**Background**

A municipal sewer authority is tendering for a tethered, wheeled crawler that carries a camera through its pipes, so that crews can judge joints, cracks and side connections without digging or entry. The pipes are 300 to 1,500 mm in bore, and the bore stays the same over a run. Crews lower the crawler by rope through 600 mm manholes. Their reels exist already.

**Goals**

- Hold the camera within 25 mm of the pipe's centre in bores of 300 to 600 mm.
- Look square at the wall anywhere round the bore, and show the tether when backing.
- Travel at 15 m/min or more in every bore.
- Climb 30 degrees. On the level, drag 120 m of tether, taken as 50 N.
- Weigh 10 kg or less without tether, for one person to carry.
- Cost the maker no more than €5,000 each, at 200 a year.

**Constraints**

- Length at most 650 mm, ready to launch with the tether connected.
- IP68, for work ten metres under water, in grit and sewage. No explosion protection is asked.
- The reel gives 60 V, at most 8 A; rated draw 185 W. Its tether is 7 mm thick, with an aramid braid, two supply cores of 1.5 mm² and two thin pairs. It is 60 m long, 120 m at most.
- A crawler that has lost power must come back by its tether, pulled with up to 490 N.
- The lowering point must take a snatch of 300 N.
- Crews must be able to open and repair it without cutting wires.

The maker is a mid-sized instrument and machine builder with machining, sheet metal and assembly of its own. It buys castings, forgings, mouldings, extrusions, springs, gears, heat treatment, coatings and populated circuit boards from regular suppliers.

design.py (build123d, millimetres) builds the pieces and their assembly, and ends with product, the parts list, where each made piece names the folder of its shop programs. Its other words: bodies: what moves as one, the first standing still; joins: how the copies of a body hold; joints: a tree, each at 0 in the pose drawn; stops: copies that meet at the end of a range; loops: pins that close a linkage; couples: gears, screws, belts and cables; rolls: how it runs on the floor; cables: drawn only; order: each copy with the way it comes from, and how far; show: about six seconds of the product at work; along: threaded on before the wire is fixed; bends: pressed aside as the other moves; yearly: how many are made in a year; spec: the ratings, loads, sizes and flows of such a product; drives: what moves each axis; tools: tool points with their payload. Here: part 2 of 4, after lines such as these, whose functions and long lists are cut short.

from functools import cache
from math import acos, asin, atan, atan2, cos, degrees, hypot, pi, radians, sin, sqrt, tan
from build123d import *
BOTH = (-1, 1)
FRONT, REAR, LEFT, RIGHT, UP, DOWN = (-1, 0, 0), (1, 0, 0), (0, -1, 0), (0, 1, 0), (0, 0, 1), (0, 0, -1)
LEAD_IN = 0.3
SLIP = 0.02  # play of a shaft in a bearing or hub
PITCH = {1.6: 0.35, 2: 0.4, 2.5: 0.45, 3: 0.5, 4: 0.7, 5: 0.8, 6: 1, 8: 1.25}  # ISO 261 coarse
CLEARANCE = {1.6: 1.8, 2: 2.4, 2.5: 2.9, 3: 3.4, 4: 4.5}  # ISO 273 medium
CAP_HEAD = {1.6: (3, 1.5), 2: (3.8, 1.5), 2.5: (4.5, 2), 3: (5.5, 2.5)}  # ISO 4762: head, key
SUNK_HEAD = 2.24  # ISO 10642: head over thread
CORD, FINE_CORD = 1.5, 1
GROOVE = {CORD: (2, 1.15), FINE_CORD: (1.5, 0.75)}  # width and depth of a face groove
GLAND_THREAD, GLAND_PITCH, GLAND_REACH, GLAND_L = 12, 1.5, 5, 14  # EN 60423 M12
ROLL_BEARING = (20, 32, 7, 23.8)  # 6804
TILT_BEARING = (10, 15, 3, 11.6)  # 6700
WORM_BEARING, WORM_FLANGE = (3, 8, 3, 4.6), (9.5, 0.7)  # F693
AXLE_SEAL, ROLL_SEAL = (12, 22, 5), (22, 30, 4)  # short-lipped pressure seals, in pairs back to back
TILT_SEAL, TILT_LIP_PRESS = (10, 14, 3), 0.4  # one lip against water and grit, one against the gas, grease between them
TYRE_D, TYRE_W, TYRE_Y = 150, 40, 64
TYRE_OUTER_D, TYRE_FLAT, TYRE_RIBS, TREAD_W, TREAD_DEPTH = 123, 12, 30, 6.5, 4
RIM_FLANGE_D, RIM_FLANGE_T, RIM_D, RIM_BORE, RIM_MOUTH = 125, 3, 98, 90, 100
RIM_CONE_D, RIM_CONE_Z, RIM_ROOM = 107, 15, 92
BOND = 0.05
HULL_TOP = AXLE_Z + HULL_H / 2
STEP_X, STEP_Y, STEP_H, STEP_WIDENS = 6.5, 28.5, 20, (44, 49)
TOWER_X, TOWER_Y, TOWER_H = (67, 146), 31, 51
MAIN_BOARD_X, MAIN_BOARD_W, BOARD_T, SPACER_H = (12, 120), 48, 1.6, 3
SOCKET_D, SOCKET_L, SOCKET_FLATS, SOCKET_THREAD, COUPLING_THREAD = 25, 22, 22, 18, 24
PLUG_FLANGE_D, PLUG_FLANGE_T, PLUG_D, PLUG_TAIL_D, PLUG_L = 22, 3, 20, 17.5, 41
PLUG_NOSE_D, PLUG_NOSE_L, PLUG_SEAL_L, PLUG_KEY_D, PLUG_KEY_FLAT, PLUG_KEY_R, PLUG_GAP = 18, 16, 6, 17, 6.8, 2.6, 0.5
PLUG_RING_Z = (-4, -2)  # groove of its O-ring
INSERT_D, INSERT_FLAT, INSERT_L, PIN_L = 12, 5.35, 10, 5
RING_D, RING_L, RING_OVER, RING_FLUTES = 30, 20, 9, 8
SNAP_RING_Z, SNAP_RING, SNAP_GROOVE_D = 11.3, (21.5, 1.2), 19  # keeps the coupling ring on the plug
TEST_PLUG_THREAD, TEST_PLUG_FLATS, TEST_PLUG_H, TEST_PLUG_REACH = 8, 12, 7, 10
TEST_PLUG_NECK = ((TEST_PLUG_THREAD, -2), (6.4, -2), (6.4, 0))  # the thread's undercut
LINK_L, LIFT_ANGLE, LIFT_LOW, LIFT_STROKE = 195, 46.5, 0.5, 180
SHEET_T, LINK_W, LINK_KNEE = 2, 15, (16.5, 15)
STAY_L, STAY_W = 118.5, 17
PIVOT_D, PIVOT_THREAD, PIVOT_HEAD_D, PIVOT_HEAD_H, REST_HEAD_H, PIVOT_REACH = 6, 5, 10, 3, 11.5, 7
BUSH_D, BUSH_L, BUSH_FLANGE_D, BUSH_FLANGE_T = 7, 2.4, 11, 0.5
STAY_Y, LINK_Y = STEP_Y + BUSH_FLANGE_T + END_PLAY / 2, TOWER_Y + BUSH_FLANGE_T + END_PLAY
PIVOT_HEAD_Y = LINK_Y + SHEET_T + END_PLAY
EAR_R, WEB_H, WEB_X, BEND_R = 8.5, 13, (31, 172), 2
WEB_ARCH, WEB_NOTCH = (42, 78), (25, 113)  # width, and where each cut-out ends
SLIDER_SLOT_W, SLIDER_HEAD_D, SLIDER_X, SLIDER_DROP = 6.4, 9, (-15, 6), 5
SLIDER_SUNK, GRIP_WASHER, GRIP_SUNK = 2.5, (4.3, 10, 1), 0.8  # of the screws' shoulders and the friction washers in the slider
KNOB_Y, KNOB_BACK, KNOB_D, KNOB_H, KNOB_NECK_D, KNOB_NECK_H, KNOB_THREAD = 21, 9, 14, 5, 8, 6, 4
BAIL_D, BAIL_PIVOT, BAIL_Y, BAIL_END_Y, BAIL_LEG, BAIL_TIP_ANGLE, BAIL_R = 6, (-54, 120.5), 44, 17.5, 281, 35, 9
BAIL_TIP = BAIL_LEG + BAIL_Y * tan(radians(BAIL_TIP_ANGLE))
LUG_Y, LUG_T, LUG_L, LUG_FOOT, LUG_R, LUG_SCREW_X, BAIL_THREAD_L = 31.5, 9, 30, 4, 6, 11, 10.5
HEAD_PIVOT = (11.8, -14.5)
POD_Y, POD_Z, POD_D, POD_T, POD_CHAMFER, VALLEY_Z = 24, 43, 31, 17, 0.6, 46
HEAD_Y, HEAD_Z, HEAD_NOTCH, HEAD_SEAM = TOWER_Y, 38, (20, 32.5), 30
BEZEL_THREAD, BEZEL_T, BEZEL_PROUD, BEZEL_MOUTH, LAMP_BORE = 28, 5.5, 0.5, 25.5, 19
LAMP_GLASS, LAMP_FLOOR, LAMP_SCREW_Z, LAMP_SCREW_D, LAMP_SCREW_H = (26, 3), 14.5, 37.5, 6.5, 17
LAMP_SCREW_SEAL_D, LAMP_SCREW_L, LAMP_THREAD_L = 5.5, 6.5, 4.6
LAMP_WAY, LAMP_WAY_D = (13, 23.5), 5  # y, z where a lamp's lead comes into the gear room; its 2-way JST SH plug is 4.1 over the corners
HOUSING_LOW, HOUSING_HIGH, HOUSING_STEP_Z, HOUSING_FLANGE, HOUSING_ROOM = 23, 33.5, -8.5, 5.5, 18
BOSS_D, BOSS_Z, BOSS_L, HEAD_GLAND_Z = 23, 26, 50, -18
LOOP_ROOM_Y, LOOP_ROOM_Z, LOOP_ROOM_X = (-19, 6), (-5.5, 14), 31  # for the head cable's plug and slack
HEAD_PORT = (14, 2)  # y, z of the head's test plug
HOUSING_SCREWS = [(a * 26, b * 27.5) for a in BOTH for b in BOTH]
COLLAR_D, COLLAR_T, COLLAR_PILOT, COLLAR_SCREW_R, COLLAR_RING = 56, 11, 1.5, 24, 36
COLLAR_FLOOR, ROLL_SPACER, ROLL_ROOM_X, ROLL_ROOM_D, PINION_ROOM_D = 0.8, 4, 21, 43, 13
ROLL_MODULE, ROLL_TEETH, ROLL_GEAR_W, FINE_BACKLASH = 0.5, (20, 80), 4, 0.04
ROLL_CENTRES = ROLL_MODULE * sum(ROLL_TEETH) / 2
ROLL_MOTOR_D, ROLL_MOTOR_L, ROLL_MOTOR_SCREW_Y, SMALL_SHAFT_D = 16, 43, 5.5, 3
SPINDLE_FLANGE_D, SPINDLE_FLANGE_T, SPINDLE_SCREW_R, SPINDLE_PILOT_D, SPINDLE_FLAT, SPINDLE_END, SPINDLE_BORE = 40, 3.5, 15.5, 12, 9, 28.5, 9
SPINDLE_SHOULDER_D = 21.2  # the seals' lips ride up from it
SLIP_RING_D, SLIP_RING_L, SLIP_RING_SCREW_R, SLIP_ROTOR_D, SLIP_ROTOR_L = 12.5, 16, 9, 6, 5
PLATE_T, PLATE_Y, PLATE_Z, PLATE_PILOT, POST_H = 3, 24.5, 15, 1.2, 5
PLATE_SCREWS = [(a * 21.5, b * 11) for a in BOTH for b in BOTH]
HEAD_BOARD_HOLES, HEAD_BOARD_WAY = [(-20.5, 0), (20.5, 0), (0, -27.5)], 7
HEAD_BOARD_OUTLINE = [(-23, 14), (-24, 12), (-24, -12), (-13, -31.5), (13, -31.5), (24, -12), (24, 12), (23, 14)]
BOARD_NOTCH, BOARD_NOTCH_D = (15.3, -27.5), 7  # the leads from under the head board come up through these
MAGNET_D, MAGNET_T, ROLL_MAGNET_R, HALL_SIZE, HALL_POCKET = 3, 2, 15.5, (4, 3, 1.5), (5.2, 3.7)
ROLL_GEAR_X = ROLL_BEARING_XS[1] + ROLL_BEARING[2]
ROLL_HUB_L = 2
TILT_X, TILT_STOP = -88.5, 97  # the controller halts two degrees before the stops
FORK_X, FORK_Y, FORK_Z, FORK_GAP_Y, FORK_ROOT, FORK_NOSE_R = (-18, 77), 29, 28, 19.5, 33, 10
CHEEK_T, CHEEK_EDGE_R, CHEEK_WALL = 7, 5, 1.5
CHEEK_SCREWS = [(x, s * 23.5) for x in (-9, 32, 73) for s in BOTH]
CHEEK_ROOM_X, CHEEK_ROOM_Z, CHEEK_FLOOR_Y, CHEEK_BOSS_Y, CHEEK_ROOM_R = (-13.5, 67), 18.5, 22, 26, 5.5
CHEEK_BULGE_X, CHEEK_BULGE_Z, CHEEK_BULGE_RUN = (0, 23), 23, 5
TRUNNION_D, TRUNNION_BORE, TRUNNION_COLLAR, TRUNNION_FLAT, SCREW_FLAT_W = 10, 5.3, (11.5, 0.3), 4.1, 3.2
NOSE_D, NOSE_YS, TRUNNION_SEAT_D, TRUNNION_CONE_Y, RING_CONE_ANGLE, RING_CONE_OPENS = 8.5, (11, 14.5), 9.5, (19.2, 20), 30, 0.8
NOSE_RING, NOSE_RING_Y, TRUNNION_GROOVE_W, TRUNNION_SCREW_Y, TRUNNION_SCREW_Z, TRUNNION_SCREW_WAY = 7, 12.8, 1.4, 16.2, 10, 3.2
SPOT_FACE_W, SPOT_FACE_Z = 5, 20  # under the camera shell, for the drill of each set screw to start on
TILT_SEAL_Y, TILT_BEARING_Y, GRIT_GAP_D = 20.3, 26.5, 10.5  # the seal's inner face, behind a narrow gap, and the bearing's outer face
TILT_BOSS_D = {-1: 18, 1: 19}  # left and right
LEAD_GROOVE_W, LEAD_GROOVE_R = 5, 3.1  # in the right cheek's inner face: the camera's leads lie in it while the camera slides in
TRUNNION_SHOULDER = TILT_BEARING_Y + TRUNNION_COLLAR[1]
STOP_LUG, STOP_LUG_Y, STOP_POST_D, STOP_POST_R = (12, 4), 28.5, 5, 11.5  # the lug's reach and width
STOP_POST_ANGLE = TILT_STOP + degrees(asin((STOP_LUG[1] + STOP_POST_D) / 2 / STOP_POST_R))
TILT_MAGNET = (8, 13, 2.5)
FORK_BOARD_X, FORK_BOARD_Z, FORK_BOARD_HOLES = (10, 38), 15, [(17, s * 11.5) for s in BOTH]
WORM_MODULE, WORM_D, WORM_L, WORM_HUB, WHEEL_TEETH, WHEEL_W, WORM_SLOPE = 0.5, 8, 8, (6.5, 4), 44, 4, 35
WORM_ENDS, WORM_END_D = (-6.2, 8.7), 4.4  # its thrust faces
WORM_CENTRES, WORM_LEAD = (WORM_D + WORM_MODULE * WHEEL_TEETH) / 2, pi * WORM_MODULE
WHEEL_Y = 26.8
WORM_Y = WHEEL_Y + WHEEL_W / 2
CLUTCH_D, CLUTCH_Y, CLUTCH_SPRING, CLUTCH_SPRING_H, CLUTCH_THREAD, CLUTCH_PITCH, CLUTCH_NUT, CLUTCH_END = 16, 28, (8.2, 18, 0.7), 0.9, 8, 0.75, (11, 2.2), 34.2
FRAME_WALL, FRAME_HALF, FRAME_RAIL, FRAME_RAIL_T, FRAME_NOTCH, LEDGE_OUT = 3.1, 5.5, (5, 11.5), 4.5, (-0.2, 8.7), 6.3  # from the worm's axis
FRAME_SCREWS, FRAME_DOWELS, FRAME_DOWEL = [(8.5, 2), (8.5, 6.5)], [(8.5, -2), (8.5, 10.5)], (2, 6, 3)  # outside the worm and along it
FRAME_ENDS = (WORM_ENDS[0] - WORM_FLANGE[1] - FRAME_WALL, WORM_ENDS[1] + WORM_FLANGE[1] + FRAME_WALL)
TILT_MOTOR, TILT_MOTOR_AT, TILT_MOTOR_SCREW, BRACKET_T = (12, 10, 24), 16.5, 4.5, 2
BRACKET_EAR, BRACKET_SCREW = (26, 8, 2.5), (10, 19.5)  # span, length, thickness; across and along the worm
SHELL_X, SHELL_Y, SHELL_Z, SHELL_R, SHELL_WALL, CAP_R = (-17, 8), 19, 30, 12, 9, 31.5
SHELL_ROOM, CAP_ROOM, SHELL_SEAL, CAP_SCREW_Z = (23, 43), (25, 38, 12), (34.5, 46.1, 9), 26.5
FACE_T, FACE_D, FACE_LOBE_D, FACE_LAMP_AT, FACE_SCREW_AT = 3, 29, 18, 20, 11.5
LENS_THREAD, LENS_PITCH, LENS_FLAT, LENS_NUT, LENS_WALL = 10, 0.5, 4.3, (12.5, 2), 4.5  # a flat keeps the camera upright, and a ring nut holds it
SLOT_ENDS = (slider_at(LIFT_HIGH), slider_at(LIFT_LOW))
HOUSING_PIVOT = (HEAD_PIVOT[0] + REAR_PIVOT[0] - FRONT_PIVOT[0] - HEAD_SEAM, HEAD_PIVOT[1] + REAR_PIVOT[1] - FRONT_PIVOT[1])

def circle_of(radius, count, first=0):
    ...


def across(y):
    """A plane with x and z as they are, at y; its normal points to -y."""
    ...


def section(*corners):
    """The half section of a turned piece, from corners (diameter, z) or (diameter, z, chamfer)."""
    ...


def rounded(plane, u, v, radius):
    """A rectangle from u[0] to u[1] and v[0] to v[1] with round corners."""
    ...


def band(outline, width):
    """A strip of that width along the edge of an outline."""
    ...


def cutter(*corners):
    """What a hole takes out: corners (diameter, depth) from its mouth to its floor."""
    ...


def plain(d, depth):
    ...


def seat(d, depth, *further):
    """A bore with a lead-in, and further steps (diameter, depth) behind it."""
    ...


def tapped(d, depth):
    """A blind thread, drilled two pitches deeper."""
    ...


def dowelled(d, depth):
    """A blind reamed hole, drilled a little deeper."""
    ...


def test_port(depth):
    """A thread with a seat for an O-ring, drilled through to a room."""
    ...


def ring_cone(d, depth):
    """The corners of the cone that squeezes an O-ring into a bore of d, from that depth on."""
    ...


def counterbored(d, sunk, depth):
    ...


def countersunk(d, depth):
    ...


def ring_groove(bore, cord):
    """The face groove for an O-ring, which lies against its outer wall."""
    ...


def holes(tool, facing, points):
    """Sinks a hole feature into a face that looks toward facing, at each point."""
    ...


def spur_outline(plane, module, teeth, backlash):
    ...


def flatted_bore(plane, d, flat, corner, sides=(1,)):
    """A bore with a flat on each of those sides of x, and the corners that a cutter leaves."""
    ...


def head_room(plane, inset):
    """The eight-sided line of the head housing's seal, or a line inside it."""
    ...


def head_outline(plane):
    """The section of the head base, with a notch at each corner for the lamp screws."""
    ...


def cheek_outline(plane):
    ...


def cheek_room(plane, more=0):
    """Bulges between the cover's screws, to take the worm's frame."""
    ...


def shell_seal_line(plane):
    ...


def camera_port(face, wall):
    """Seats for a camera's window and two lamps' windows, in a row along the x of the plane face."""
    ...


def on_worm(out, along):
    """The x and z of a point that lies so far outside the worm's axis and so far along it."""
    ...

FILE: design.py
def make_tyre():
    """Tapered to lie on the wall of a round pipe."""
    gap = 2 * BOND
    crown = lambda less: [(TYRE_D - less, 0), (TYRE_D - less, TYRE_FLAT), (TYRE_OUTER_D - less, TYRE_W)]
    with BuildPart() as tyre:
        revolve(section((RIM_FLANGE_D + gap, 0), *crown(0), (RIM_D + gap, TYRE_W), (RIM_D + gap, RIM_CONE_Z), (RIM_CONE_D + gap, RIM_FLANGE_T), (RIM_FLANGE_D + gap, RIM_FLANGE_T)), Axis.Z)
        with BuildPart(mode=Mode.PRIVATE) as groove:
            extrude(section(*crown(2 * TREAD_DEPTH), (TYRE_D + 2, TYRE_W), (TYRE_D + 2, 0)), TREAD_W / 2, both=True)
        with PolarLocations(0, TYRE_RIBS):
            add(groove.part, mode=Mode.SUBTRACT)
    return tyre.part


# ---------------------------------------------------------------- Tether plug
def insert_seat(z):
    """Its flat clocks a contact insert to the key."""
    return flatted_bore(Plane.XY.offset(z), INSERT_D + 0.1, INSERT_FLAT + 0.05, PLUG_KEY_R)


def make_socket():
    """Screws into the hull's tail, which is z = 0."""
    floor, key, neck, way = SOCKET_L - PLUG_NOSE_L, SOCKET_L - PLUG_SEAL_L, SOCKET_L - RING_OVER - 2, INSERT_D - 2
    with BuildPart() as socket:
        revolve(section((way, -12), (SOCKET_THREAD, -12, 1), (SOCKET_THREAD, -2.5), (SOCKET_THREAD - 2.2, -2.5), (SOCKET_THREAD - 2.2, 0), (SOCKET_D + 1, 0), (SOCKET_D + 1, 3), (SOCKET_D, 3), (SOCKET_D, neck),
                        (COUPLING_THREAD - 2.2, neck), (COUPLING_THREAD - 2.2, neck + 2.5), (COUPLING_THREAD, neck + 2.5), (COUPLING_THREAD, SOCKET_L, 1), (PLUG_NOSE_D + 0.05, SOCKET_L, 0.5), (PLUG_NOSE_D + 0.05, key), (way, key)), Axis.Z)
        extrude(flatted_bore(Plane.XY.offset(key), PLUG_KEY_D + 0.1, PLUG_KEY_FLAT + 0.05, PLUG_KEY_R), floor - key, mode=Mode.SUBTRACT)
        extrude(insert_seat(floor), -INSERT_L, mode=Mode.SUBTRACT)
        with Locations(*[(0, s * (SOCKET_FLATS / 2 + 2), 3) for s in BOTH]):
            Box(SOCKET_D, 4, neck - 3, align=(Align.CENTER, Align.CENTER, Align.MIN), mode=Mode.SUBTRACT)
    return socket.part


def make_plug_shell():
    """Its flange bears on the socket's mouth at z = 0."""
    ring_d, (ring_from, ring_to), snap_to = PLUG_NOSE_D + 0.05 - 2 * GROOVE[CORD][1], PLUG_RING_Z, SNAP_RING_Z + SNAP_RING[1] + 0.1
    tip, key, core = PLUG_GAP - PLUG_NOSE_L, PLUG_GAP - PLUG_SEAL_L, GLAND_THREAD - GLAND_PITCH
    with BuildPart() as shell:
        revolve(section((0, tip), (PLUG_KEY_D, tip, LEAD_IN), (PLUG_KEY_D, key), (0, key)), Axis.Z)
        extrude(flatted_bore(Plane.XY.offset(tip), PLUG_KEY_D, PLUG_KEY_FLAT, PLUG_KEY_R), key - tip, mode=Mode.INTERSECT)
        revolve(section((0, key), (PLUG_NOSE_D, key, LEAD_IN), (PLUG_NOSE_D, ring_from), (ring_d, ring_from), (ring_d, ring_to), (PLUG_NOSE_D, ring_to), (PLUG_NOSE_D, 0), (PLUG_FLANGE_D, 0), (PLUG_FLANGE_D, PLUG_FLANGE_T),
                        (PLUG_D, PLUG_FLANGE_T), (PLUG_D, SNAP_RING_Z), (SNAP_GROOVE_D, SNAP_RING_Z), (SNAP_GROOVE_D, snap_to), (PLUG_D, snap_to), (PLUG_D, RING_L - RING_OVER + 3), (PLUG_TAIL_D, PLUG_L), (0, PLUG_L)), Axis.Z)
        holes(cutter((GLAND_THREAD, 0), (GLAND_THREAD, GLAND_REACH + 3), (core, GLAND_REACH + 3), (core, PLUG_L - tip)), UP, [(0, 0, PLUG_L)])
        extrude(insert_seat(tip), INSERT_L, mode=Mode.SUBTRACT)
    return shell.part


def make_coupling_ring():
    """Draws the plug's flange onto the socket; z = 0 is the socket's mouth."""
    end = RING_L - RING_OVER
    with BuildPart() as ring:
        revolve(section((COUPLING_THREAD, -RING_OVER), (RING_D, -RING_OVER, 0.5), (RING_D, end - 8), (RING_D - 5, end), (PLUG_D + 0.2, end, LEAD_IN), (PLUG_D + 0.2, PLUG_FLANGE_T), (COUPLING_THREAD + 0.4, PLUG_FLANGE_T), (COUPLING_THREAD + 0.4, 0), (COUPLING_THREAD, 0)), Axis.Z)
        with BuildSketch(Plane.XY.offset(-RING_OVER)):
            with PolarLocations(RING_D / 2 + 2.5, RING_FLUTES):
                Circle(3.5)
        extrude(amount=RING_L, mode=Mode.SUBTRACT)
    return ring.part


def make_test_plug():
    """Shuts a port for the leak test, through which dry gas from the filling valve is flushed out."""
    with BuildPart() as plug:
        revolve(section((0, -TEST_PLUG_REACH), (TEST_PLUG_THREAD, -TEST_PLUG_REACH, 0.8), *TEST_PLUG_NECK, (TEST_PLUG_FLATS + 2, 0), (TEST_PLUG_FLATS + 2, TEST_PLUG_H, 1), (0, TEST_PLUG_H)), Axis.Z)
        with BuildSketch(Plane.XY.offset(2)):
            Circle(TEST_PLUG_FLATS)
            RegularPolygon(TEST_PLUG_FLATS / 2, 6, major_radius=False, mode=Mode.SUBTRACT)
        extrude(amount=TEST_PLUG_H, mode=Mode.SUBTRACT)
    return plug.part


# ---------------------------------------------------------------- Lift
def make_front_link():
    """Dog-legged, so that it folds down over the hull; its lower pivot is the origin."""
    run, rise = LINK_KNEE
    with BuildPart() as link:
        with BuildSketch():
            with BuildLine() as middle:
                FilletPolyline((0, 0), (-run, rise), (run - LINK_L, rise), (-LINK_L, 0), radius=LINK_W / 2 + 3)
            SlotArc(middle.wire(), LINK_W)
        extrude(amount=SHEET_T)
        holes(plain(BUSH_D, SHEET_T), UP, [(0, 0, SHEET_T), (-LINK_L, 0, SHEET_T)])
    return link.part


def make_stay():
    with BuildPart() as stay:
        with BuildSketch():
            with Locations((-STAY_L / 2, 0)):
                SlotCenterToCenter(STAY_L, STAY_W)
        extrude(amount=SHEET_T)
        holes(plain(BUSH_D, SHEET_T), UP, [(0, 0, SHEET_T), (-STAY_L, 0, SHEET_T)])
    return stay.part


def channel_web():
    """The flat between the channel's bends."""
    (low, high), flat = WEB_X, LINK_Y - BEND_R
    with BuildSketch() as web:
        with Locations((-(low + high) / 2, 0)):
            Rectangle(high - low, 2 * flat)
        with Locations((-low, 0)):
            SlotOverall(2 * (WEB_ARCH[1] - low), WEB_ARCH[0], mode=Mode.SUBTRACT)
        with Locations((-high, 0)):
            SlotOverall(2 * (high - WEB_NOTCH[1]), WEB_NOTCH[0], mode=Mode.SUBTRACT)
        fillet([v for v in web.vertices().group_by(Axis.X)[0] if abs(v.Y) < flat - 1], 6)
        with Locations(*[(KNOB_BACK - sum(SLOT_ENDS) / 2, s * KNOB_Y) for s in BOTH]):
            SlotCenterToCenter(SLOT_ENDS[1] - SLOT_ENDS[0] + 2, CLEARANCE[KNOB_THREAD], mode=Mode.SUBTRACT)
    return web.sketch


def channel_flange():
    """A flange up to its bend, with the slot whose ends stop the lift."""
    with BuildSketch() as flange:
        with Locations((-LINK_L / 2, 0)):
            SlotCenterToCenter(LINK_L, 2 * EAR_R)
        with Locations((-sum(WEB_X) / 2, 0)):
            Rectangle(WEB_X[1] - WEB_X[0], WEB_H - SHEET_T - BEND_R, align=(Align.CENTER, Align.MIN))
        with Locations((-sum(SLOT_ENDS) / 2, 0)):
            SlotOverall(SLOT_ENDS[1] - SLOT_ENDS[0] + PIVOT_D, SLIDER_SLOT_W, mode=Mode.SUBTRACT)
        with Locations((0, 0), (-LINK_L, 0)):
            Circle(BUSH_D / 2, mode=Mode.SUBTRACT)
    return flange.sketch


def make_channel():
    """The lift's rear link; its lower pivot is the y axis."""
    with BuildPart() as channel:
        extrude(Plane.XY.offset(WEB_H) * channel_web(), -SHEET_T)
        for s in BOTH:
            extrude(across(s * LINK_Y) * channel_flange(), SHEET_T, dir=(0, s, 0))
            with BuildSketch(Plane.YZ.offset(-WEB_X[1])):
                with Locations((s * (LINK_Y - BEND_R), WEB_H - SHEET_T - BEND_R)):
                    Circle(BEND_R + SHEET_T)
                    Circle(BEND_R, mode=Mode.SUBTRACT)
                    Rectangle(2 * BEND_R + SHEET_T, 2 * BEND_R + SHEET_T, align=(Align.MIN if s > 0 else Align.MAX, Align.MIN), mode=Mode.INTERSECT)
            extrude(amount=WEB_X[1] - WEB_X[0])
    return channel.part


def make_slider():
    """The bar that the stays push along the channel; the knobs clamp its rubber washers to the web."""
    top, end = WEB_H - SHEET_T, STEP_Y
    with BuildPart() as slider:
        with BuildSketch(Plane.XY.offset(-SLIDER_DROP)) as outline:
            with Locations((-sum(SLIDER_X) / 2, 0)):
                Rectangle(SLIDER_X[1] - SLIDER_X[0], 2 * end)
            chamfer(outline.vertices(), 1)
        extrude(amount=top + SLIDER_DROP)
        with Locations((0, 0, -SLIDER_DROP)):
            Box(4 * SLIDER_X[1] + 10, WEB_NOTCH[0] + 4, SLIDER_DROP + 4, align=(Align.CENTER, Align.CENTER, Align.MIN), mode=Mode.SUBTRACT)  # way for the head cable
        for s in BOTH:
            holes(plain(GRIP_WASHER[1] + 0.5, GRIP_SUNK), UP, [(KNOB_BACK, s * KNOB_Y, top)])
            holes(tapped(KNOB_THREAD, 10), UP, [(KNOB_BACK, s * KNOB_Y, top)])
            holes(plain(PIVOT_D, SLIDER_SUNK), (0, s, 0), [(0, s * end, 0)])
            holes(tapped(PIVOT_THREAD, PIVOT_REACH + 1.2), (0, s, 0), [(0, s * (end - SLIDER_SUNK), 0)])
    return slider.part


def shoulder_screw(thread, d, shoulder, head_d, head_h):
    """Slotted, and set with threadlocker; the shoulder's end bears on z = 0."""
    root, top = thread - 1.3 * PITCH[thread], shoulder + head_h
    with BuildPart() as screw:
        revolve(section((0, -PIVOT_REACH), (thread, -PIVOT_REACH, 0.6), (thread, -1.5), (root, -1.5), (root, 0), (d - 0.05, 0), (d - 0.05, shoulder), (head_d, shoulder), (head_d, top, 0.6), (0, top)), Axis.Z)
        with Locations((0, 0, top)):
            Box(head_d + 1, 1.5, 3, mode=Mode.SUBTRACT)
    return screw.part


def make_head_pivot_screw():
    return shoulder_screw(PIVOT_THREAD, PIVOT_D, PIVOT_HEAD_Y - HEAD_Y, PIVOT_HEAD_D, PIVOT_HEAD_H)


def make_front_pivot_screw():
    return shoulder_screw(PIVOT_THREAD, PIVOT_D, PIVOT_HEAD_Y - STEP_Y, PIVOT_HEAD_D, PIVOT_HEAD_H)


def make_rear_pivot_screw():
    """The bail rests on its tall head."""
    return shoulder_screw(PIVOT_THREAD, PIVOT_D, PIVOT_HEAD_Y - TOWER_Y, PIVOT_HEAD_D, REST_HEAD_H)


def make_slider_screw():
    """Its shoulder is sunk in the slider, so that the thread takes no bending at the lift's stops."""
    return shoulder_screw(PIVOT_THREAD, PIVOT_D, PIVOT_HEAD_Y - STEP_Y + SLIDER_SUNK, SLIDER_HEAD_D, PIVOT_HEAD_H)


def make_knob():
    """Its rim is knurled; its neck bears on the channel's web at z = 0."""
    top = KNOB_NECK_H + KNOB_H
    with BuildPart() as knob:
        revolve(section((0, -10), (KNOB_THREAD, -10, 0.5), (KNOB_THREAD, -1.5), (3.1, -1.5), (3.1, 0), (KNOB_NECK_D, 0), (KNOB_NECK_D, KNOB_NECK_H), (KNOB_D, KNOB_NECK_H, 0.5), (KNOB_D, top, 0.5), (0, top)), Axis.Z)
    return knob.part


def make_bail():
    """The wire loop that the crawler is lowered by; it swings about the y axis."""
    with BuildPart() as bail:
        with BuildLine():
            FilletPolyline((0, -BAIL_END_Y), (0, -BAIL_Y), (BAIL_LEG, -BAIL_Y), (BAIL_TIP, 0), (BAIL_LEG, BAIL_Y), (0, BAIL_Y), (0, BAIL_END_Y), radius=BAIL_R)
        with BuildSketch(across(-BAIL_END_Y)):
            Circle(BAIL_D / 2)
        sweep()
    return bail.part


def make_bail_lug():
    """Its eye lies on the y axis"""
    foot = HULL_TOP - BAIL_PIVOT[1]
    with BuildPart() as lug:
        with BuildSketch(Plane.XZ):
            Circle(LUG_R)
            with Locations((0, foot)):
                Rectangle(2 * LUG_R, -foot, align=(Align.CENTER, Align.MIN))
                Rectangle(LUG_L, LUG_FOOT, align=(Align.CENTER, Align.MIN))
        extrude(amount=LUG_T / 2, both=True)
        holes(seat(BAIL_D + 0.3, LUG_T), LEFT, [(0, -LUG_T / 2, 0)])
        holes(plain(CLEARANCE[3], LUG_FOOT), UP, [(s * LUG_SCREW_X, 0, foot + LUG_FOOT) for s in BOTH])
    return lug.part


# ---------------------------------------------------------------- Head base
PODS = [(a * POD_Y, b * POD_Z) for a in BOTH for b in BOTH]
GLASS_SEAT = BEZEL_T - BEZEL_PROUD + LAMP_GLASS[1]


def lamp_way(a, b):
    """The slanted drilling for a lamp's wires: a point in the gear room, and its end in the pod."""
    end, middle = Vector(LAMP_FLOOR - LAMP_WAY_D / 2, a * (POD_Y - 4), b * (POD_Z - 7)), Vector(POD_T + 2, a * LAMP_WAY[0], b * LAMP_WAY[1])
    return middle + (middle - end) * 0.6, end


def make_lamp_carrier():
    """Four lamp pods round the roll bearings."""
    with BuildPart() as carrier:
        with BuildSketch(Plane.YZ) as outline:
            Rectangle(2 * POD_Y, 2 * VALLEY_Z)
            Rectangle(2 * HEAD_Y, 2 * POD_Z)
            with Locations(*PODS):
                Circle(POD_D / 2)
            fillet([v for v in outline.vertices() if abs(abs(v.X) - HEAD_Y) < 1e-3 or abs(abs(v.Y) - VALLEY_Z) < 1e-3], 8)
        extrude(amount=POD_T)
        chamfer(carrier.edges().group_by(Axis.X)[0], POD_CHAMFER)
        extrude(head_outline(Plane.YZ.offset(POD_T)), HEAD_SEAM - POD_T)
        # Lamps
        core = BEZEL_THREAD - 1
        holes(cutter((BEZEL_THREAD, 0), (BEZEL_THREAD, BEZEL_T + 0.7), (core, BEZEL_T + 0.7), (core, GLASS_SEAT), (LAMP_BORE, GLASS_SEAT), (LAMP_BORE, LAMP_FLOOR)), FRONT, [(0, y, z) for y, z in PODS])
        holes(ring_groove(22, CORD), FRONT, [(GLASS_SEAT, y, z) for y, z in PODS])
        holes(cutter((LAMP_SCREW_SEAL_D, 0), (LAMP_SCREW_SEAL_D, GROOVE[FINE_CORD][1]), (3.2, GROOVE[FINE_CORD][1]), (3.2, POD_T - LAMP_FLOOR)), REAR, [(POD_T, a * POD_Y, b * LAMP_SCREW_Z) for a in BOTH for b in BOTH])
        # Roll bearings and gear room
        holes(seat(ROLL_BEARING[1], ROLL_GEAR_X, (ROLL_BEARING[1] - 4, ROLL_ROOM_X)), FRONT, [(0, 0, 0)])
        holes(ring_groove(COLLAR_RING, CORD), FRONT, [(0, 0, 0)])
        holes(tapped(2.5, 6.3), FRONT, [(0, y, z) for y, z in circle_of(COLLAR_SCREW_R, 3, 30)])
        holes(seat(ROLL_ROOM_D, HEAD_SEAM - ROLL_ROOM_X), REAR, [(HEAD_SEAM, 0, 0)])
        holes(plain(PINION_ROOM_D, HEAD_SEAM - ROLL_ROOM_X), REAR, [(HEAD_SEAM, 0, ROLL_CENTRES)])
        holes(plain(9, HEAD_SEAM - POD_T), REAR, [(HEAD_SEAM, a * LAMP_WAY[0], b * LAMP_WAY[1]) for a in BOTH for b in BOTH])
        for start, end in (lamp_way(a, b) for a in BOTH for b in BOTH):
            holes(plain(LAMP_WAY_D, (start - end).length), start - end, [start])
        extrude(band(head_room(Plane.YZ.offset(HEAD_SEAM), 0), GROOVE[CORD][0]), GROOVE[CORD][1], dir=FRONT, mode=Mode.SUBTRACT)
        holes(tapped(3, 7.3), REAR, [(HEAD_SEAM, y, z) for y, z in HOUSING_SCREWS])
        holes(tapped(2.5, 5.8), REAR, [(HEAD_SEAM, y, z) for y, z in PLATE_SCREWS])
        for s in BOTH:
            holes(tapped(PIVOT_THREAD, PIVOT_REACH + 1.2), (0, s, 0), [(HEAD_PIVOT[0], s * HEAD_Y, HEAD_PIVOT[1])])
    return carrier.part

def make_head_housing():
    """Covers the roll motor and the head board; x = 0 is its seam with the lamp carrier."""
    with BuildPart() as housing:
        extrude(head_outline(Plane.YZ), HOUSING_HIGH)
        with Locations((HOUSING_LOW, 0, HOUSING_STEP_Z)):
            Box(HOUSING_HIGH, 2 * HEAD_Y, HEAD_Z, align=(Align.MIN, Align.CENTER, Align.MAX), mode=Mode.SUBTRACT)
        with BuildSketch(Plane.YZ.offset(HOUSING_FLANGE)):  # scallops for the screws
            with Locations(*[(y * (1 + 6.5 / abs(y)), z * (1 + 6.5 / abs(z))) for y, z in HOUSING_SCREWS]):
                RectangleRounded(20, 20, 4.1)
        extrude(amount=HOUSING_HIGH, mode=Mode.SUBTRACT)
        with BuildSketch(Plane.YZ.offset(HOUSING_HIGH)):
            with Locations((0, BOSS_Z)):
                Circle(BOSS_D / 2)
        extrude(amount=BOSS_L - HOUSING_HIGH)
        fillet(housing.edges().group_by(Axis.X)[-1], 2)
        extrude(head_room(Plane.YZ, 2), HOUSING_ROOM, mode=Mode.SUBTRACT)
        with BuildSketch(Plane.YZ):  # room for the roll motor and its lead
            with Locations((0, ROLL_CENTRES)):
                SlotOverall(ROLL_MOTOR_D + 3.6, ROLL_MOTOR_D + 0.4)
        extrude(amount=BOSS_L - 2.5, mode=Mode.SUBTRACT)
        extrude(rounded(Plane.YZ, LOOP_ROOM_Y, LOOP_ROOM_Z, 4.5), LOOP_ROOM_X, mode=Mode.SUBTRACT)
        holes(test_port(HOUSING_HIGH - HOUSING_ROOM), REAR, [(HOUSING_HIGH, *HEAD_PORT)])
        holes(plain(CLEARANCE[3], HOUSING_FLANGE), FRONT, [(0, y, z) for y, z in HOUSING_SCREWS])
        holes(plain(GLAND_THREAD, GLAND_REACH), REAR, [(HOUSING_LOW, 0, HEAD_GLAND_Z)])
        for s in BOTH:
            holes(tapped(PIVOT_THREAD, PIVOT_REACH + 1.2), (0, s, 0), [(HOUSING_PIVOT[0], s * HEAD_Y, HOUSING_PIVOT[1])])
    return housing.part


def make_bezel():
    """A threaded ring that holds a lamp's glass down at z = 0; four notches take the spanner."""
    with BuildPart() as bezel:
        revolve(section((LAMP_BORE, 0), (BEZEL_THREAD, 0, 0.6), (BEZEL_THREAD, BEZEL_T, 0.5), (BEZEL_MOUTH, BEZEL_T), (LAMP_BORE, 1)), Axis.Z)
        holes(plain(2, 2.5), UP, [(u, v, BEZEL_T) for u, v in circle_of(BEZEL_MOUTH / 2 - 0.8, 4, 45)])
    return bezel.part


def make_lamp_screw():
    """Draws a lamp's heat slug onto the floor of its pod."""
    with BuildPart() as screw:
        revolve(section((0, -LAMP_SCREW_L), (3, -LAMP_SCREW_L, 0.4), (3, 0), (LAMP_SCREW_D, 0), (LAMP_SCREW_D, LAMP_SCREW_H - 5), (LAMP_SCREW_D - 1, LAMP_SCREW_H - 5), (LAMP_SCREW_D - 1, LAMP_SCREW_H - 4), (LAMP_SCREW_D, LAMP_SCREW_H - 4), (LAMP_SCREW_D, LAMP_SCREW_H, 0.5), (0, LAMP_SCREW_H)), Axis.Z)
        with Locations((0, 0, LAMP_SCREW_H)):
            Box(LAMP_SCREW_D + 1, 1, 3, mode=Mode.SUBTRACT)
    return screw.part


def make_collar():
    """Carries the roll seals and clamps the roll bearings; it bears on the lamp carrier at z = 0."""
    recess, floor = COLLAR_T - SPINDLE_FLANGE_T, COLLAR_FLOOR - COLLAR_PILOT
    with BuildPart() as collar:
        revolve(section((ROLL_BEARING[1] - 5, -COLLAR_PILOT), (ROLL_BEARING[1] - SLIP, -COLLAR_PILOT, LEAD_IN), (ROLL_BEARING[1] - SLIP, 0), (COLLAR_D, 0), (COLLAR_D, COLLAR_T, 0.5), (SPINDLE_FLANGE_D + 1, COLLAR_T), (SPINDLE_FLANGE_D + 1, recess),
                        (ROLL_SEAL[1], recess, 0.5), (ROLL_SEAL[1], floor), (ROLL_BEARING[1] - 5, floor)), Axis.Z)
        holes(counterbored(2.5, COLLAR_T - 4.5, COLLAR_T), UP, [(u, v, COLLAR_T) for u, v in circle_of(COLLAR_SCREW_R, 3, 30)])
    return collar.part


def make_spindle():
    """The fork's hollow shaft, with a hardened and ground track for the seals; z = 0 is the lamps' face and +z points to the rear"""
    face, d, clip = TILT_X + FORK_X[1], ROLL_BEARING[0] - SLIP / 2, ROLL_GEAR_X + ROLL_HUB_L + ROLL_GEAR_W
    pocket = HEAD_SEAM + PLATE_T - SLIP_RING_L - 1
    with BuildPart() as spindle:
        revolve(section((SPINDLE_BORE, face - 2), (SPINDLE_PILOT_D - SLIP, face - 2, LEAD_IN), (SPINDLE_PILOT_D - SLIP, face), (SPINDLE_FLANGE_D, face), (SPINDLE_FLANGE_D, face + SPINDLE_FLANGE_T), (ROLL_SEAL[0], face + SPINDLE_FLANGE_T),
                        (ROLL_SEAL[0], 0), (SPINDLE_SHOULDER_D, COLLAR_PILOT), (d, COLLAR_PILOT), (d, clip), (d - 1, clip), (d - 1, clip + 1.3), (d, clip + 1.3), (d, SPINDLE_END, LEAD_IN),  # DIN 471 20
                        (SLIP_RING_D + 1, SPINDLE_END, LEAD_IN), (SLIP_RING_D + 1, pocket), (SPINDLE_BORE, pocket, 0.5)), Axis.Z)
        with Locations((SPINDLE_FLAT, 0, ROLL_GEAR_X)):
            Box(4, d, SPINDLE_END, align=(Align.MIN, Align.CENTER, Align.MIN), mode=Mode.SUBTRACT)
        holes(countersunk(3, SPINDLE_FLANGE_T), UP, [(u, v, face + SPINDLE_FLANGE_T) for u, v in circle_of(SPINDLE_SCREW_R, 4, 45)])
    return spindle.part


def make_bearing_spacer():
    """Between the outer rings of the roll bearings"""
    with BuildPart() as spacer:
        revolve(section((ROLL_BEARING[1] - 4, 0), (ROLL_BEARING[1] - 0.1, 0, LEAD_IN), (ROLL_BEARING[1] - 0.1, ROLL_SPACER, LEAD_IN), (ROLL_BEARING[1] - 4, ROLL_SPACER)), Axis.Z)
    return spacer.part


def make_roll_gear():
    """Its hub bears on the rear roll bearing at z = 0"""
    top = ROLL_HUB_L + ROLL_GEAR_W
    with BuildPart() as gear:
        extrude(spur_outline(Plane.XY.offset(ROLL_HUB_L), ROLL_MODULE, ROLL_TEETH[1], FINE_BACKLASH), ROLL_GEAR_W)
        Cylinder(ROLL_BEARING[3] / 2 - 0.2, ROLL_HUB_L, align=(Align.CENTER, Align.CENTER, Align.MIN))
        extrude(flatted_bore(Plane.XY, ROLL_BEARING[0] + SLIP, SPINDLE_FLAT + 0.08, 1.6), top, mode=Mode.SUBTRACT)
        holes(plain(MAGNET_D + 0.1, MAGNET_T), UP, [(0, -ROLL_MAGNET_R, top)])
    return gear.part


def make_roll_pinion():
    with BuildPart() as pinion:
        extrude(spur_outline(Plane.XY, ROLL_MODULE, ROLL_TEETH[0], FINE_BACKLASH), ROLL_GEAR_W)
        Cylinder(4, 2 * ROLL_GEAR_W, align=(Align.CENTER, Align.CENTER, Align.MIN))
        holes(seat(SMALL_SHAFT_D + SLIP, 2 * ROLL_GEAR_W), UP, [(0, 0, 2 * ROLL_GEAR_W)])
        holes(plain(2, 4), REAR, [(4, 0, 1.5 * ROLL_GEAR_W)])
    return pinion.part


def make_motor_plate():
    """Carries the roll motor, the slip ring and the head board; it lies on the lamp carrier at z = 0, and its pilot in the gear room sets the mesh"""
    through = PLATE_T + PLATE_PILOT
    with BuildPart() as plate:
        with BuildSketch() as outline:
            Rectangle(2 * PLATE_Y, 2 * PLATE_Z)
            Rectangle(ROLL_MOTOR_D, 2 * ROLL_CENTRES + 12)
            fillet(outline.vertices(), 3.5)
        extrude(amount=PLATE_T)
        with BuildSketch():
            add(outline.sketch)
            Circle((ROLL_ROOM_D - SLIP) / 2, mode=Mode.INTERSECT)
            with Locations((0, PLATE_Z)):
                Rectangle(ROLL_ROOM_D, ROLL_CENTRES, align=(Align.CENTER, Align.MIN), mode=Mode.SUBTRACT)
        extrude(amount=-PLATE_PILOT)
        with Locations(*HEAD_BOARD_HOLES):
            Cylinder(2.75, PLATE_T + POST_H, align=(Align.CENTER, Align.CENTER, Align.MIN))
        holes(tapped(2, 5.2), UP, [(u, v, PLATE_T + POST_H) for u, v in HEAD_BOARD_HOLES])
        holes(seat(SLIP_RING_D + 0.1, through), UP, [(0, 0, PLATE_T)])
        holes(plain(2, through), UP, [(u, v, PLATE_T) for u, v in circle_of(SLIP_RING_SCREW_R, 3, 90)])
        holes(seat(5.05, PLATE_T), UP, [(0, ROLL_CENTRES, PLATE_T)])
        holes(countersunk(2, PLATE_T), DOWN, [(s * ROLL_MOTOR_SCREW_Y, ROLL_CENTRES, 0) for s in BOTH])
        holes(plain(CLEARANCE[2.5], PLATE_T), UP, [(u, v, PLATE_T) for u, v in PLATE_SCREWS])
        holes(plain(*HALL_POCKET), UP, [(0, -ROLL_MAGNET_R, PLATE_T)])
    return plate.part


def make_head_board():
    with BuildPart() as board:
        with BuildSketch():
            Polygon(*HEAD_BOARD_OUTLINE, align=None)
        extrude(amount=BOARD_T)
        holes(plain(2.2, BOARD_T), UP, [(u, v, BOARD_T) for u, v in HEAD_BOARD_HOLES])
        holes(plain(HEAD_BOARD_WAY, BOARD_T), UP, [(0, 0, BOARD_T)])
        holes(plain(BOARD_NOTCH_D, BOARD_T), UP, [(s * BOARD_NOTCH[0], BOARD_NOTCH[1], BOARD_T) for s in BOTH])
    return board.part


# ---------------------------------------------------------------- Fork and camera
BRACKET_FEET = [on_worm(s * BRACKET_SCREW[0], BRACKET_SCREW[1]) for s in BOTH]
STOP_POSTS = [(-STOP_POST_R * cos(radians(STOP_POST_ANGLE)), s * STOP_POST_R * sin(radians(STOP_POST_ANGLE))) for s in BOTH]


def tilt_boss(side):
    """Round a tilt bearing; the right one has an ear under each stop post"""
    with BuildSketch() as boss:
        Circle(TILT_BOSS_D[side] / 2)
        if side > 0:
            with Locations(*STOP_POSTS):
                Circle(STOP_POST_D / 2 + 0.5)
            fillet([v for v in boss.vertices() if hypot(v.X, v.Y) < TILT_BOSS_D[side] / 2 + 0.01 and abs(v.Y) > 1], 1.6)
    return boss.sketch


def cheek_floor(side):
    """A cheek's room less its bosses, which carry the worm's frame and motor on the left, and the stops and the board on the right"""
    with BuildSketch(across(side * CHEEK_FLOOR_Y)) as floor:
        add(cheek_room(Plane.XY))
        if side < 0:
            Polygon(on_worm(LEDGE_OUT, -14), (on_worm(LEDGE_OUT, 25)[0], -FORK_Z), on_worm(LEDGE_OUT, 25), align=None, mode=Mode.SUBTRACT)
            fillet([v for v in floor.vertices() if v.Y < -CHEEK_ROOM_Z + 0.01 and CHEEK_BULGE_X[1] + CHEEK_BULGE_RUN + 3 < v.X < FORK_ROOT + 1], 2.1)
        add(tilt_boss(side), mode=Mode.SUBTRACT)
        with Locations(*(BRACKET_FEET if side < 0 else FORK_BOARD_HOLES)):
            Circle(2.5, mode=Mode.SUBTRACT)
    return floor.sketch


def make_fork():
    with BuildPart() as fork:
        extrude(cheek_outline(Plane.XZ), FORK_Y, both=True)
        with Locations((FORK_ROOT, 0, 0)):
            Box(2 * FORK_ROOT, 2 * FORK_GAP_Y, 2 * FORK_Z, align=(Align.MAX, Align.CENTER, Align.CENTER), mode=Mode.SUBTRACT)
        # The cheeks' rooms, joined through the root
        extrude(rounded(Plane.XZ, (FORK_ROOT + 3, CHEEK_ROOM_X[1]), (-CHEEK_ROOM_Z, CHEEK_ROOM_Z), CHEEK_ROOM_R), FORK_Y, both=True, mode=Mode.SUBTRACT)
        for s in BOTH:
            out = (0, s, 0)
            extrude(cheek_room(across(s * CHEEK_BOSS_Y)), FORK_Y, dir=out, mode=Mode.SUBTRACT)
            extrude(cheek_floor(s), FORK_Y, dir=out, mode=Mode.SUBTRACT)
            extrude(band(cheek_room(across(s * FORK_Y), 1.6), GROOVE[FINE_CORD][0]), -GROOVE[FINE_CORD][1], dir=out, mode=Mode.SUBTRACT)
            with BuildSketch(across(s * CHEEK_BOSS_Y)):
                add(tilt_boss(s))
            extrude(amount=TILT_BEARING_Y - CHEEK_BOSS_Y, dir=out)
            holes(seat(TILT_BEARING[1], TILT_BEARING[2], (TILT_SEAL[1], TILT_BEARING_Y - TILT_SEAL_Y), (GRIT_GAP_D, TILT_BEARING_Y - FORK_GAP_Y)), out, [(0, s * TILT_BEARING_Y, 0)])
            holes(tapped(2.5, 5), out, [(u, s * FORK_Y, v) for u, v in CHEEK_SCREWS])
        groove = LEAD_GROOVE_W / 2 + LEAD_GROOVE_R
        extrude(rounded(Plane.YZ, (0, TILT_SEAL_Y), (-groove, groove), LEAD_GROOVE_R), FORK_X[0], mode=Mode.SUBTRACT)
        holes(tapped(2, 4.2), LEFT, [(u, -CHEEK_BOSS_Y, v) for u, v in [*BRACKET_FEET, *[on_worm(*at) for at in FRAME_SCREWS]]])
        holes(dowelled(FRAME_DOWEL[0], FRAME_DOWEL[2]), LEFT, [(u, -CHEEK_BOSS_Y, v) for u, v in [on_worm(*at) for at in FRAME_DOWELS]])
        holes(tapped(2, 4.2), RIGHT, [(u, CHEEK_BOSS_Y, v) for u, v in FORK_BOARD_HOLES])
        with BuildSketch(across(CHEEK_BOSS_Y)):
            with Locations(*STOP_POSTS):
                Circle(STOP_POST_D / 2)
        extrude(amount=CHEEK_BOSS_Y - STOP_LUG_Y)
        # Seat of the spindle
        holes(seat(SPINDLE_PILOT_D, FORK_X[1] - CHEEK_ROOM_X[1]), REAR, [(FORK_X[1], 0, 0)])
        holes(ring_groove(18, CORD), REAR, [(FORK_X[1], 0, 0)])
        holes(tapped(3, 5.5), REAR, [(FORK_X[1], u, v) for u, v in circle_of(SPINDLE_SCREW_R, 4, 45)])
    return fork.part


def make_fork_board():
    """Joins the slip ring, the tilt motor and the camera, and reads the tilt angle off the trunnion's magnet"""
    with BuildPart() as board:
        extrude(rounded(Plane.XY, FORK_BOARD_X, (-FORK_BOARD_Z, FORK_BOARD_Z), 2), BOARD_T)
        holes(plain(2.2, BOARD_T), UP, [(u, v, BOARD_T) for u, v in FORK_BOARD_HOLES])
    return board.part


def make_cheek_cover():
    """Lies on the fork at z = 0."""
    with BuildPart() as cover:
        extrude(cheek_outline(Plane.XY), CHEEK_T)
        fillet(cover.edges().group_by(Axis.Z)[-1].sort_by(Axis.X)[:-1], CHEEK_EDGE_R)
        extrude(cheek_room(Plane.XY), CHEEK_T - CHEEK_WALL, mode=Mode.SUBTRACT)
        holes(counterbored(2.5, 3, CHEEK_T), UP, [(u, v, CHEEK_T) for u, v in CHEEK_SCREWS])
    return cover.part


def trunnion(bore, *outer_end):
    """An O-ring groove, a flat for the set screw, a hardened and ground journal for seal and bearing, and a collar; z is the distance from the centre plane."""
    d, fit, nose, (inner, step), (cone_from, cone_to) = TRUNNION_D - SLIP / 2, TRUNNION_SEAT_D - SLIP / 2, NOSE_D - SLIP, NOSE_YS, TRUNNION_CONE_Y
    near, far = (NOSE_RING_Y + s * TRUNNION_GROOVE_W / 2 for s in BOTH)
    revolve(section((bore, inner, 0.5) if bore else (0, inner), (nose, inner, LEAD_IN), (nose, near), (NOSE_RING, near), (NOSE_RING, far), (nose, far), (nose, step + 0.1), (fit, step + 0.1, LEAD_IN), (fit, cone_from), (d, cone_to),
                    (d, TILT_BEARING_Y), (TRUNNION_COLLAR[0], TILT_BEARING_Y), (TRUNNION_COLLAR[0], TRUNNION_SHOULDER), *outer_end), Axis.Z)
    with Locations((TRUNNION_FLAT, 0, TRUNNION_SCREW_Y)):
        Box(4, d, SCREW_FLAT_W, align=(Align.MIN, Align.CENTER, Align.CENTER), mode=Mode.SUBTRACT)


def make_drive_trunnion():
    """Carries the worm wheel between its flange and the clutch's spring and nut"""
    d, root, seat_end = CLUTCH_THREAD - SLIP / 2, CLUTCH_THREAD - 1.3 * CLUTCH_PITCH, WHEEL_Y + WHEEL_W
    with BuildPart() as stub:
        trunnion(0, (CLUTCH_D, TRUNNION_SHOULDER), (CLUTCH_D, CLUTCH_Y), (d, CLUTCH_Y), (d, seat_end - 0.5), (root, seat_end - 0.5), (root, seat_end + 0.5), (CLUTCH_THREAD, seat_end + 0.5), (CLUTCH_THREAD, CLUTCH_END, LEAD_IN), (0, CLUTCH_END))
    return stub.part


def make_cable_trunnion():
    """Hollow for the wires of the camera and its lamps; its lug meets the fork's stops, and its end carries the angle magnet"""
    (reach, width), (spigot, hub, long) = STOP_LUG, TILT_MAGNET
    with BuildPart() as stub:
        trunnion(TRUNNION_BORE, (hub, TRUNNION_SHOULDER), (hub, STOP_LUG_Y), (spigot - 0.1, STOP_LUG_Y), (spigot - 0.1, STOP_LUG_Y + long, LEAD_IN), (TRUNNION_BORE, STOP_LUG_Y + long, 0.5))
        with BuildSketch(Plane.XY.offset(TRUNNION_SHOULDER)) as lug:
            Circle(hub / 2)
            Rectangle(width, reach, align=(Align.CENTER, Align.MIN))
            fillet([v for v in lug.vertices() if 1 < v.Y < hub / 2], 2.1)
            Circle(TRUNNION_BORE / 2, mode=Mode.SUBTRACT)
        extrude(amount=STOP_LUG_Y - TRUNNION_SHOULDER)
    return stub.part


WORM_HELIX = degrees(atan(WORM_LEAD / (pi * WORM_D)))
WORM_TIP_D, WORM_ROOT_D = WORM_D + 2 * WORM_MODULE, WORM_D - 2.5 * WORM_MODULE
WORM_ROOT_W = WORM_LEAD / 2 + FINE_BACKLASH - 2.5 * WORM_MODULE * tan(radians(20))


def make_worm():
    """Single start, right-handed and self-locking; it meshes at z = 0, and its ends bear on its bearings"""
    end, rise, bore, (nose, tail) = WORM_L / 2 + WORM_HUB[1], 1.5, SMALL_SHAFT_D + SLIP, WORM_ENDS
    mouth = WORM_ROOT_W / 2 + rise * tan(radians(20))
    with BuildPart() as turn:
        with BuildLine():
            Helix(WORM_LEAD, WORM_LEAD, WORM_D / 2)
        sweep(section((WORM_ROOT_D, -WORM_ROOT_W / 2), (WORM_ROOT_D + 2 * rise, -mouth), (WORM_ROOT_D + 2 * rise, mouth), (WORM_ROOT_D, WORM_ROOT_W / 2)), is_frenet=True)
    with BuildPart() as worm:
        revolve(section((bore, nose + SLIP), (WORM_END_D, nose + SLIP), (WORM_END_D, -WORM_L / 2), (WORM_TIP_D, -WORM_L / 2), (WORM_TIP_D, WORM_L / 2), (WORM_HUB[0], WORM_L / 2), (WORM_HUB[0], end),
                        (WORM_END_D, end), (WORM_END_D, tail - SLIP), (bore, tail - SLIP, 0.2)), Axis.Z)
        for k in range(-4, 4):
            with Locations((0, 0, k * WORM_LEAD)):
                add(turn.part, mode=Mode.SUBTRACT)
        holes(plain(2, WORM_HUB[0] / 2), REAR, [(WORM_HUB[0] / 2, 0, end - WORM_HUB[1] / 2)])
    return worm.part


def make_worm_wheel():
    """Its middle plane is z = 0"""
    twist = degrees(WHEEL_W * tan(radians(WORM_HELIX)) / (WORM_MODULE * WHEEL_TEETH / 2))
    with BuildPart() as wheel:
        outline = spur_outline(Plane.XY.offset(-WHEEL_W / 2).rotated((0, 0, -twist / 2)), WORM_MODULE, WHEEL_TEETH, FINE_BACKLASH)
        add(Solid.extrude_linear_with_rotation(outline.face(), (0, 0, -WHEEL_W / 2), (0, 0, WHEEL_W), twist))
        holes(cutter((CLUTCH_D + 0.4, 0), (CLUTCH_D + 0.4, CLUTCH_Y - WHEEL_Y), (CLUTCH_THREAD + SLIP, CLUTCH_Y - WHEEL_Y), (CLUTCH_THREAD + SLIP, WHEEL_W)), DOWN, [(0, 0, -WHEEL_W / 2)])
    return wheel.part


def make_worm_frame():
    """Holds the worm between two flanged bearings, on the z axis; its rail is dowelled to the fork's ledge"""
    (front, rear), (near, far), foot = FRAME_ENDS, FRAME_RAIL, CHEEK_BOSS_Y - WORM_Y
    with BuildPart() as frame:
        with Locations((0, 0, front + FRAME_WALL / 2), (0, 0, rear - FRAME_WALL / 2)):
            Box(2 * FRAME_HALF, 2 * FRAME_HALF, FRAME_WALL)
        with BuildSketch(across(foot)):
            Polygon((-near, front), (-near, rear), (-far, rear), (-far, front + (far - FRAME_HALF) / tan(radians(WORM_SLOPE))), (-FRAME_HALF, front), align=None)
        extrude(amount=foot - FRAME_HALF)
        with Locations((-near, foot + FRAME_RAIL_T, FRAME_NOTCH[0])):  # for the screws' heads
            Box(far, FRAME_HALF, FRAME_NOTCH[1] - FRAME_NOTCH[0], align=(Align.MAX, Align.MIN, Align.MIN), mode=Mode.SUBTRACT)
        holes(plain(WORM_BEARING[1], rear - front), UP, [(0, 0, rear)])
        for d, places in ((CLEARANCE[2], FRAME_SCREWS), (FRAME_DOWEL[0] + SLIP, FRAME_DOWELS)):
            holes(plain(d, FRAME_HALF - foot), LEFT, [(-out, foot, along) for out, along in places])
    return frame.part


def make_tilt_bracket():
    """The tilt motor's face bears on z = 0; its ears stand on the fork's bosses and float there until they are tightened, so that the shaft finds the worm's bearings"""
    (span, length, thick), foot, (wide, high, _) = BRACKET_EAR, CHEEK_BOSS_Y - WORM_Y, TILT_MOTOR
    with BuildPart() as bracket:
        with Locations((0, foot, -BRACKET_T)):
            Box(span, thick, length, align=(Align.CENTER, Align.MIN, Align.MIN))
            Box(wide + 3, high / 2 - 1 - foot, BRACKET_T, align=(Align.CENTER, Align.MIN, Align.MIN))
        Box(wide + 0.4, high, length, align=(Align.CENTER, Align.CENTER, Align.MIN), mode=Mode.SUBTRACT)
        holes(plain(4.05, BRACKET_T), DOWN, [(0, 0, -BRACKET_T)])
        holes(plain(CLEARANCE[1.6], BRACKET_T), DOWN, [(s * TILT_MOTOR_SCREW, 0, -BRACKET_T) for s in BOTH])
        holes(plain(CLEARANCE[2], thick), RIGHT, [(s * BRACKET_SCREW[0], foot + thick, BRACKET_SCREW[1] - TILT_MOTOR_AT) for s in BOTH])
    return bracket.part


def shell_outline(x):
    return rounded(Plane.YZ.offset(x), (-SHELL_Y, SHELL_Y), (-SHELL_Z, SHELL_Z), SHELL_R)


def make_camera_shell():
    front, seam = SHELL_X
    with BuildPart() as shell:
        extrude(shell_outline(front), seam - front)
        fillet(shell.edges().group_by(Axis.X)[0], 2)
        extrude(rounded(Plane.YZ.offset(front + SHELL_WALL), (-SHELL_ROOM[0] / 2, SHELL_ROOM[0] / 2), (-SHELL_ROOM[1] / 2, SHELL_ROOM[1] / 2), 4.5), seam - front, mode=Mode.SUBTRACT)
        camera_port(Plane((front, 0, 0), x_dir=UP, z_dir=FRONT), SHELL_WALL)
        extrude(band(shell_seal_line(Plane.YZ.offset(seam)), GROOVE[FINE_CORD][0]), GROOVE[FINE_CORD][1], dir=FRONT, mode=Mode.SUBTRACT)
        holes(tapped(2.5, 5.8), REAR, [(seam, 0, s * CAP_SCREW_Z) for s in BOTH])
        with BuildSketch(Plane.XY.offset(-SPOT_FACE_Z)):  # spot faces, open to the sides
            with Locations(*[(0, s * SHELL_Y) for s in BOTH]):
                SlotCenterToCenter(2 * (SHELL_Y - TRUNNION_SCREW_Y), SPOT_FACE_W, rotation=90)
        extrude(amount=-SHELL_Z, mode=Mode.SUBTRACT)
        holes(cutter((TRUNNION_SCREW_WAY, 0), (TRUNNION_SCREW_WAY, SHELL_Z - TRUNNION_SCREW_Z), (3, SHELL_Z - TRUNNION_SCREW_Z), (3, SHELL_Z)), DOWN, [(0, s * TRUNNION_SCREW_Y, -SHELL_Z) for s in BOTH])
        for s in BOTH:
            holes(seat(TRUNNION_SEAT_D, SHELL_Y - NOSE_YS[1]), (0, s, 0), [(0, s * SHELL_Y, 0)])
            holes(cutter(*ring_cone(NOSE_D, 0), (NOSE_D, NOSE_YS[1])), (0, s, 0), [(0, s * NOSE_YS[1], 0)])
    return shell.part


def make_camera_cap():
    """Round about the tilt axis, so that it clears the fork's root."""
    seam = SHELL_X[1]
    with BuildPart() as cap:
        extrude(shell_outline(seam), CAP_R)
        Cylinder(CAP_R, 4 * SHELL_Y, rotation=(90, 0, 180), mode=Mode.INTERSECT)
        extrude(rounded(Plane.YZ.offset(seam), (-CAP_ROOM[0] / 2, CAP_ROOM[0] / 2), (-CAP_ROOM[1] / 2, CAP_ROOM[1] / 2), 4.5), CAP_ROOM[2] + 2, mode=Mode.SUBTRACT)
        holes(counterbored(2.5, CAP_R - seam - 3, CAP_R - seam), REAR, [(CAP_R, 0, s * CAP_SCREW_Z) for s in BOTH])
    return cap.part


def make_faceplate():
    """Holds the windows of a camera and its two lamps; front and rear have the same."""
    lamps = [(s * FACE_LAMP_AT, 0) for s in BOTH]
    with BuildPart() as plate:
        with BuildSketch() as outline:
            SlotCenterToCenter(2 * FACE_LAMP_AT, FACE_LOBE_D)
            Circle(FACE_D / 2)
            fillet([v for v in outline.vertices() if 1 < abs(v.X) < FACE_D / 2 - 1], 12)
        extrude(amount=FACE_T)
        chamfer(plate.edges().group_by(Axis.Z)[-1], 0.8)
        holes(cutter((17.5, 0), (14.5, 1.5), (14.5, FACE_T)), UP, [(0, 0, FACE_T)])
        holes(cutter((11.5, 0), (8, 1.75), (8, FACE_T)), UP, [(u, v, FACE_T) for u, v in lamps])
        holes(countersunk(2, FACE_T), UP, [(s * FACE_SCREW_AT, 0, FACE_T) for s in BOTH])
    return plate.part


# ---------------------------------------------------------------- Bought parts
def hex_socket(z, key, depth):
    with BuildSketch(Plane.XY.offset(z)) as socket:
        RegularPolygon(key / 2, 6, major_radius=False)
    extrude(socket.sketch, -depth, mode=Mode.SUBTRACT)


@cache
def make_cap_screw(d, length):
    head, key = CAP_HEAD[d]
    with BuildPart() as screw:
        revolve(section((0, -length), (d, -length, 0.12 * d), (d, 0), (head, 0), (head, d, 0.08 * d), (0, d)), Axis.Z)
        hex_socket(d, key, 0.55 * d)
    return screw.part


@cache
def make_sunk_screw(d, length):
    with BuildPart() as screw:
        revolve(section((0, -length), (d, -length, 0.1 * d), (d, (1 - SUNK_HEAD) * d / 2), (SUNK_HEAD * d, 0), (0, 0)), Axis.Z)
        hex_socket(0, 0.65 * d, 0.44 * d)
    return screw.part


@cache
def make_set_screw(d, length):
    with BuildPart() as screw:
        revolve(section((0, -length), (d, -length, 0.12 * d), (d, 0), (0, 0)), Axis.Z)
        hex_socket(0, d / 2, 0.39 * length)
    return screw.part


@cache
def make_ring(bore, outside, width):
    """A washer, spacer, window, magnet or bearing ring."""
    with BuildPart() as ring:
        revolve(section((bore, 0), (outside, 0), (outside, width), (bore, width)), Axis.Z)
    return ring.part


def make_inner_ring(size):
    return make_ring(size[0], size[3], size[2])


def make_outer_ring(size):
    return make_ring(size[3] + 0.5, size[1], size[2])


def make_worm_bearing(outer):
    (bore, outside, width, inner), (flange, thick) = WORM_BEARING, WORM_FLANGE
    track = lambda d: [(d, width), (d, 2 * width / 3), (d - 0.8, 2 * width / 3), (d - 0.8, width / 3), (d, width / 3), (d, 0)]
    with BuildPart() as ring:
        revolve(section((flange, 0), (flange, thick), (outside, thick), (outside, width), *track(inner + 0.1)) if outer else section((bore, 0), (bore, width), *track(inner)), Axis.Z)
    return ring.part


def make_disc_spring():
    """As it lies squeezed, with its rim on z = 0."""
    bore, outside, thick = CLUTCH_SPRING
    with BuildPart() as spring:
        revolve(section((bore, CLUTCH_SPRING_H - thick), (outside - 1, 0), (outside, 0), (outside, thick), (bore + 1, CLUTCH_SPRING_H), (bore, CLUTCH_SPRING_H)), Axis.Z)
    return spring.part


def make_thin_nut(d, flats, height):
    with BuildPart() as nut:
        hexagon(0, flats, height)
        holes(plain(d, height), UP, [(0, 0, height)])
    return nut.part


def make_ring_nut():
    """Two slots take the spanner."""
    outside, height = LENS_NUT
    with BuildPart() as nut:
        add(make_ring(LENS_THREAD, outside, height))
        with Locations((0, 0, height)):
            Box(outside + 1, 1, 1.2, mode=Mode.SUBTRACT)
    return nut.part


def make_lock_nut(d, flats, body, height):
    with BuildPart() as nut:
        hexagon(0, flats, height)
        revolve(section((d, 0), (flats, 0), (1.16 * flats, 0.1 * d), (1.16 * flats, body - 0.1 * d), (flats, body), (0.94 * flats, body), (0.8 * flats, height), (d, height)), Axis.Z, mode=Mode.INTERSECT)
    return nut.part


def make_clip(groove, outside, thick, mouth):
    """An open ring without lugs or tabs"""
    with BuildPart() as clip:
        with BuildSketch():
            Circle(outside / 2)
            Circle(groove / 2, mode=Mode.SUBTRACT)
            Rectangle(outside, mouth, align=(Align.MIN, Align.CENTER), mode=Mode.SUBTRACT)
        extrude(amount=thick)
    return clip.part
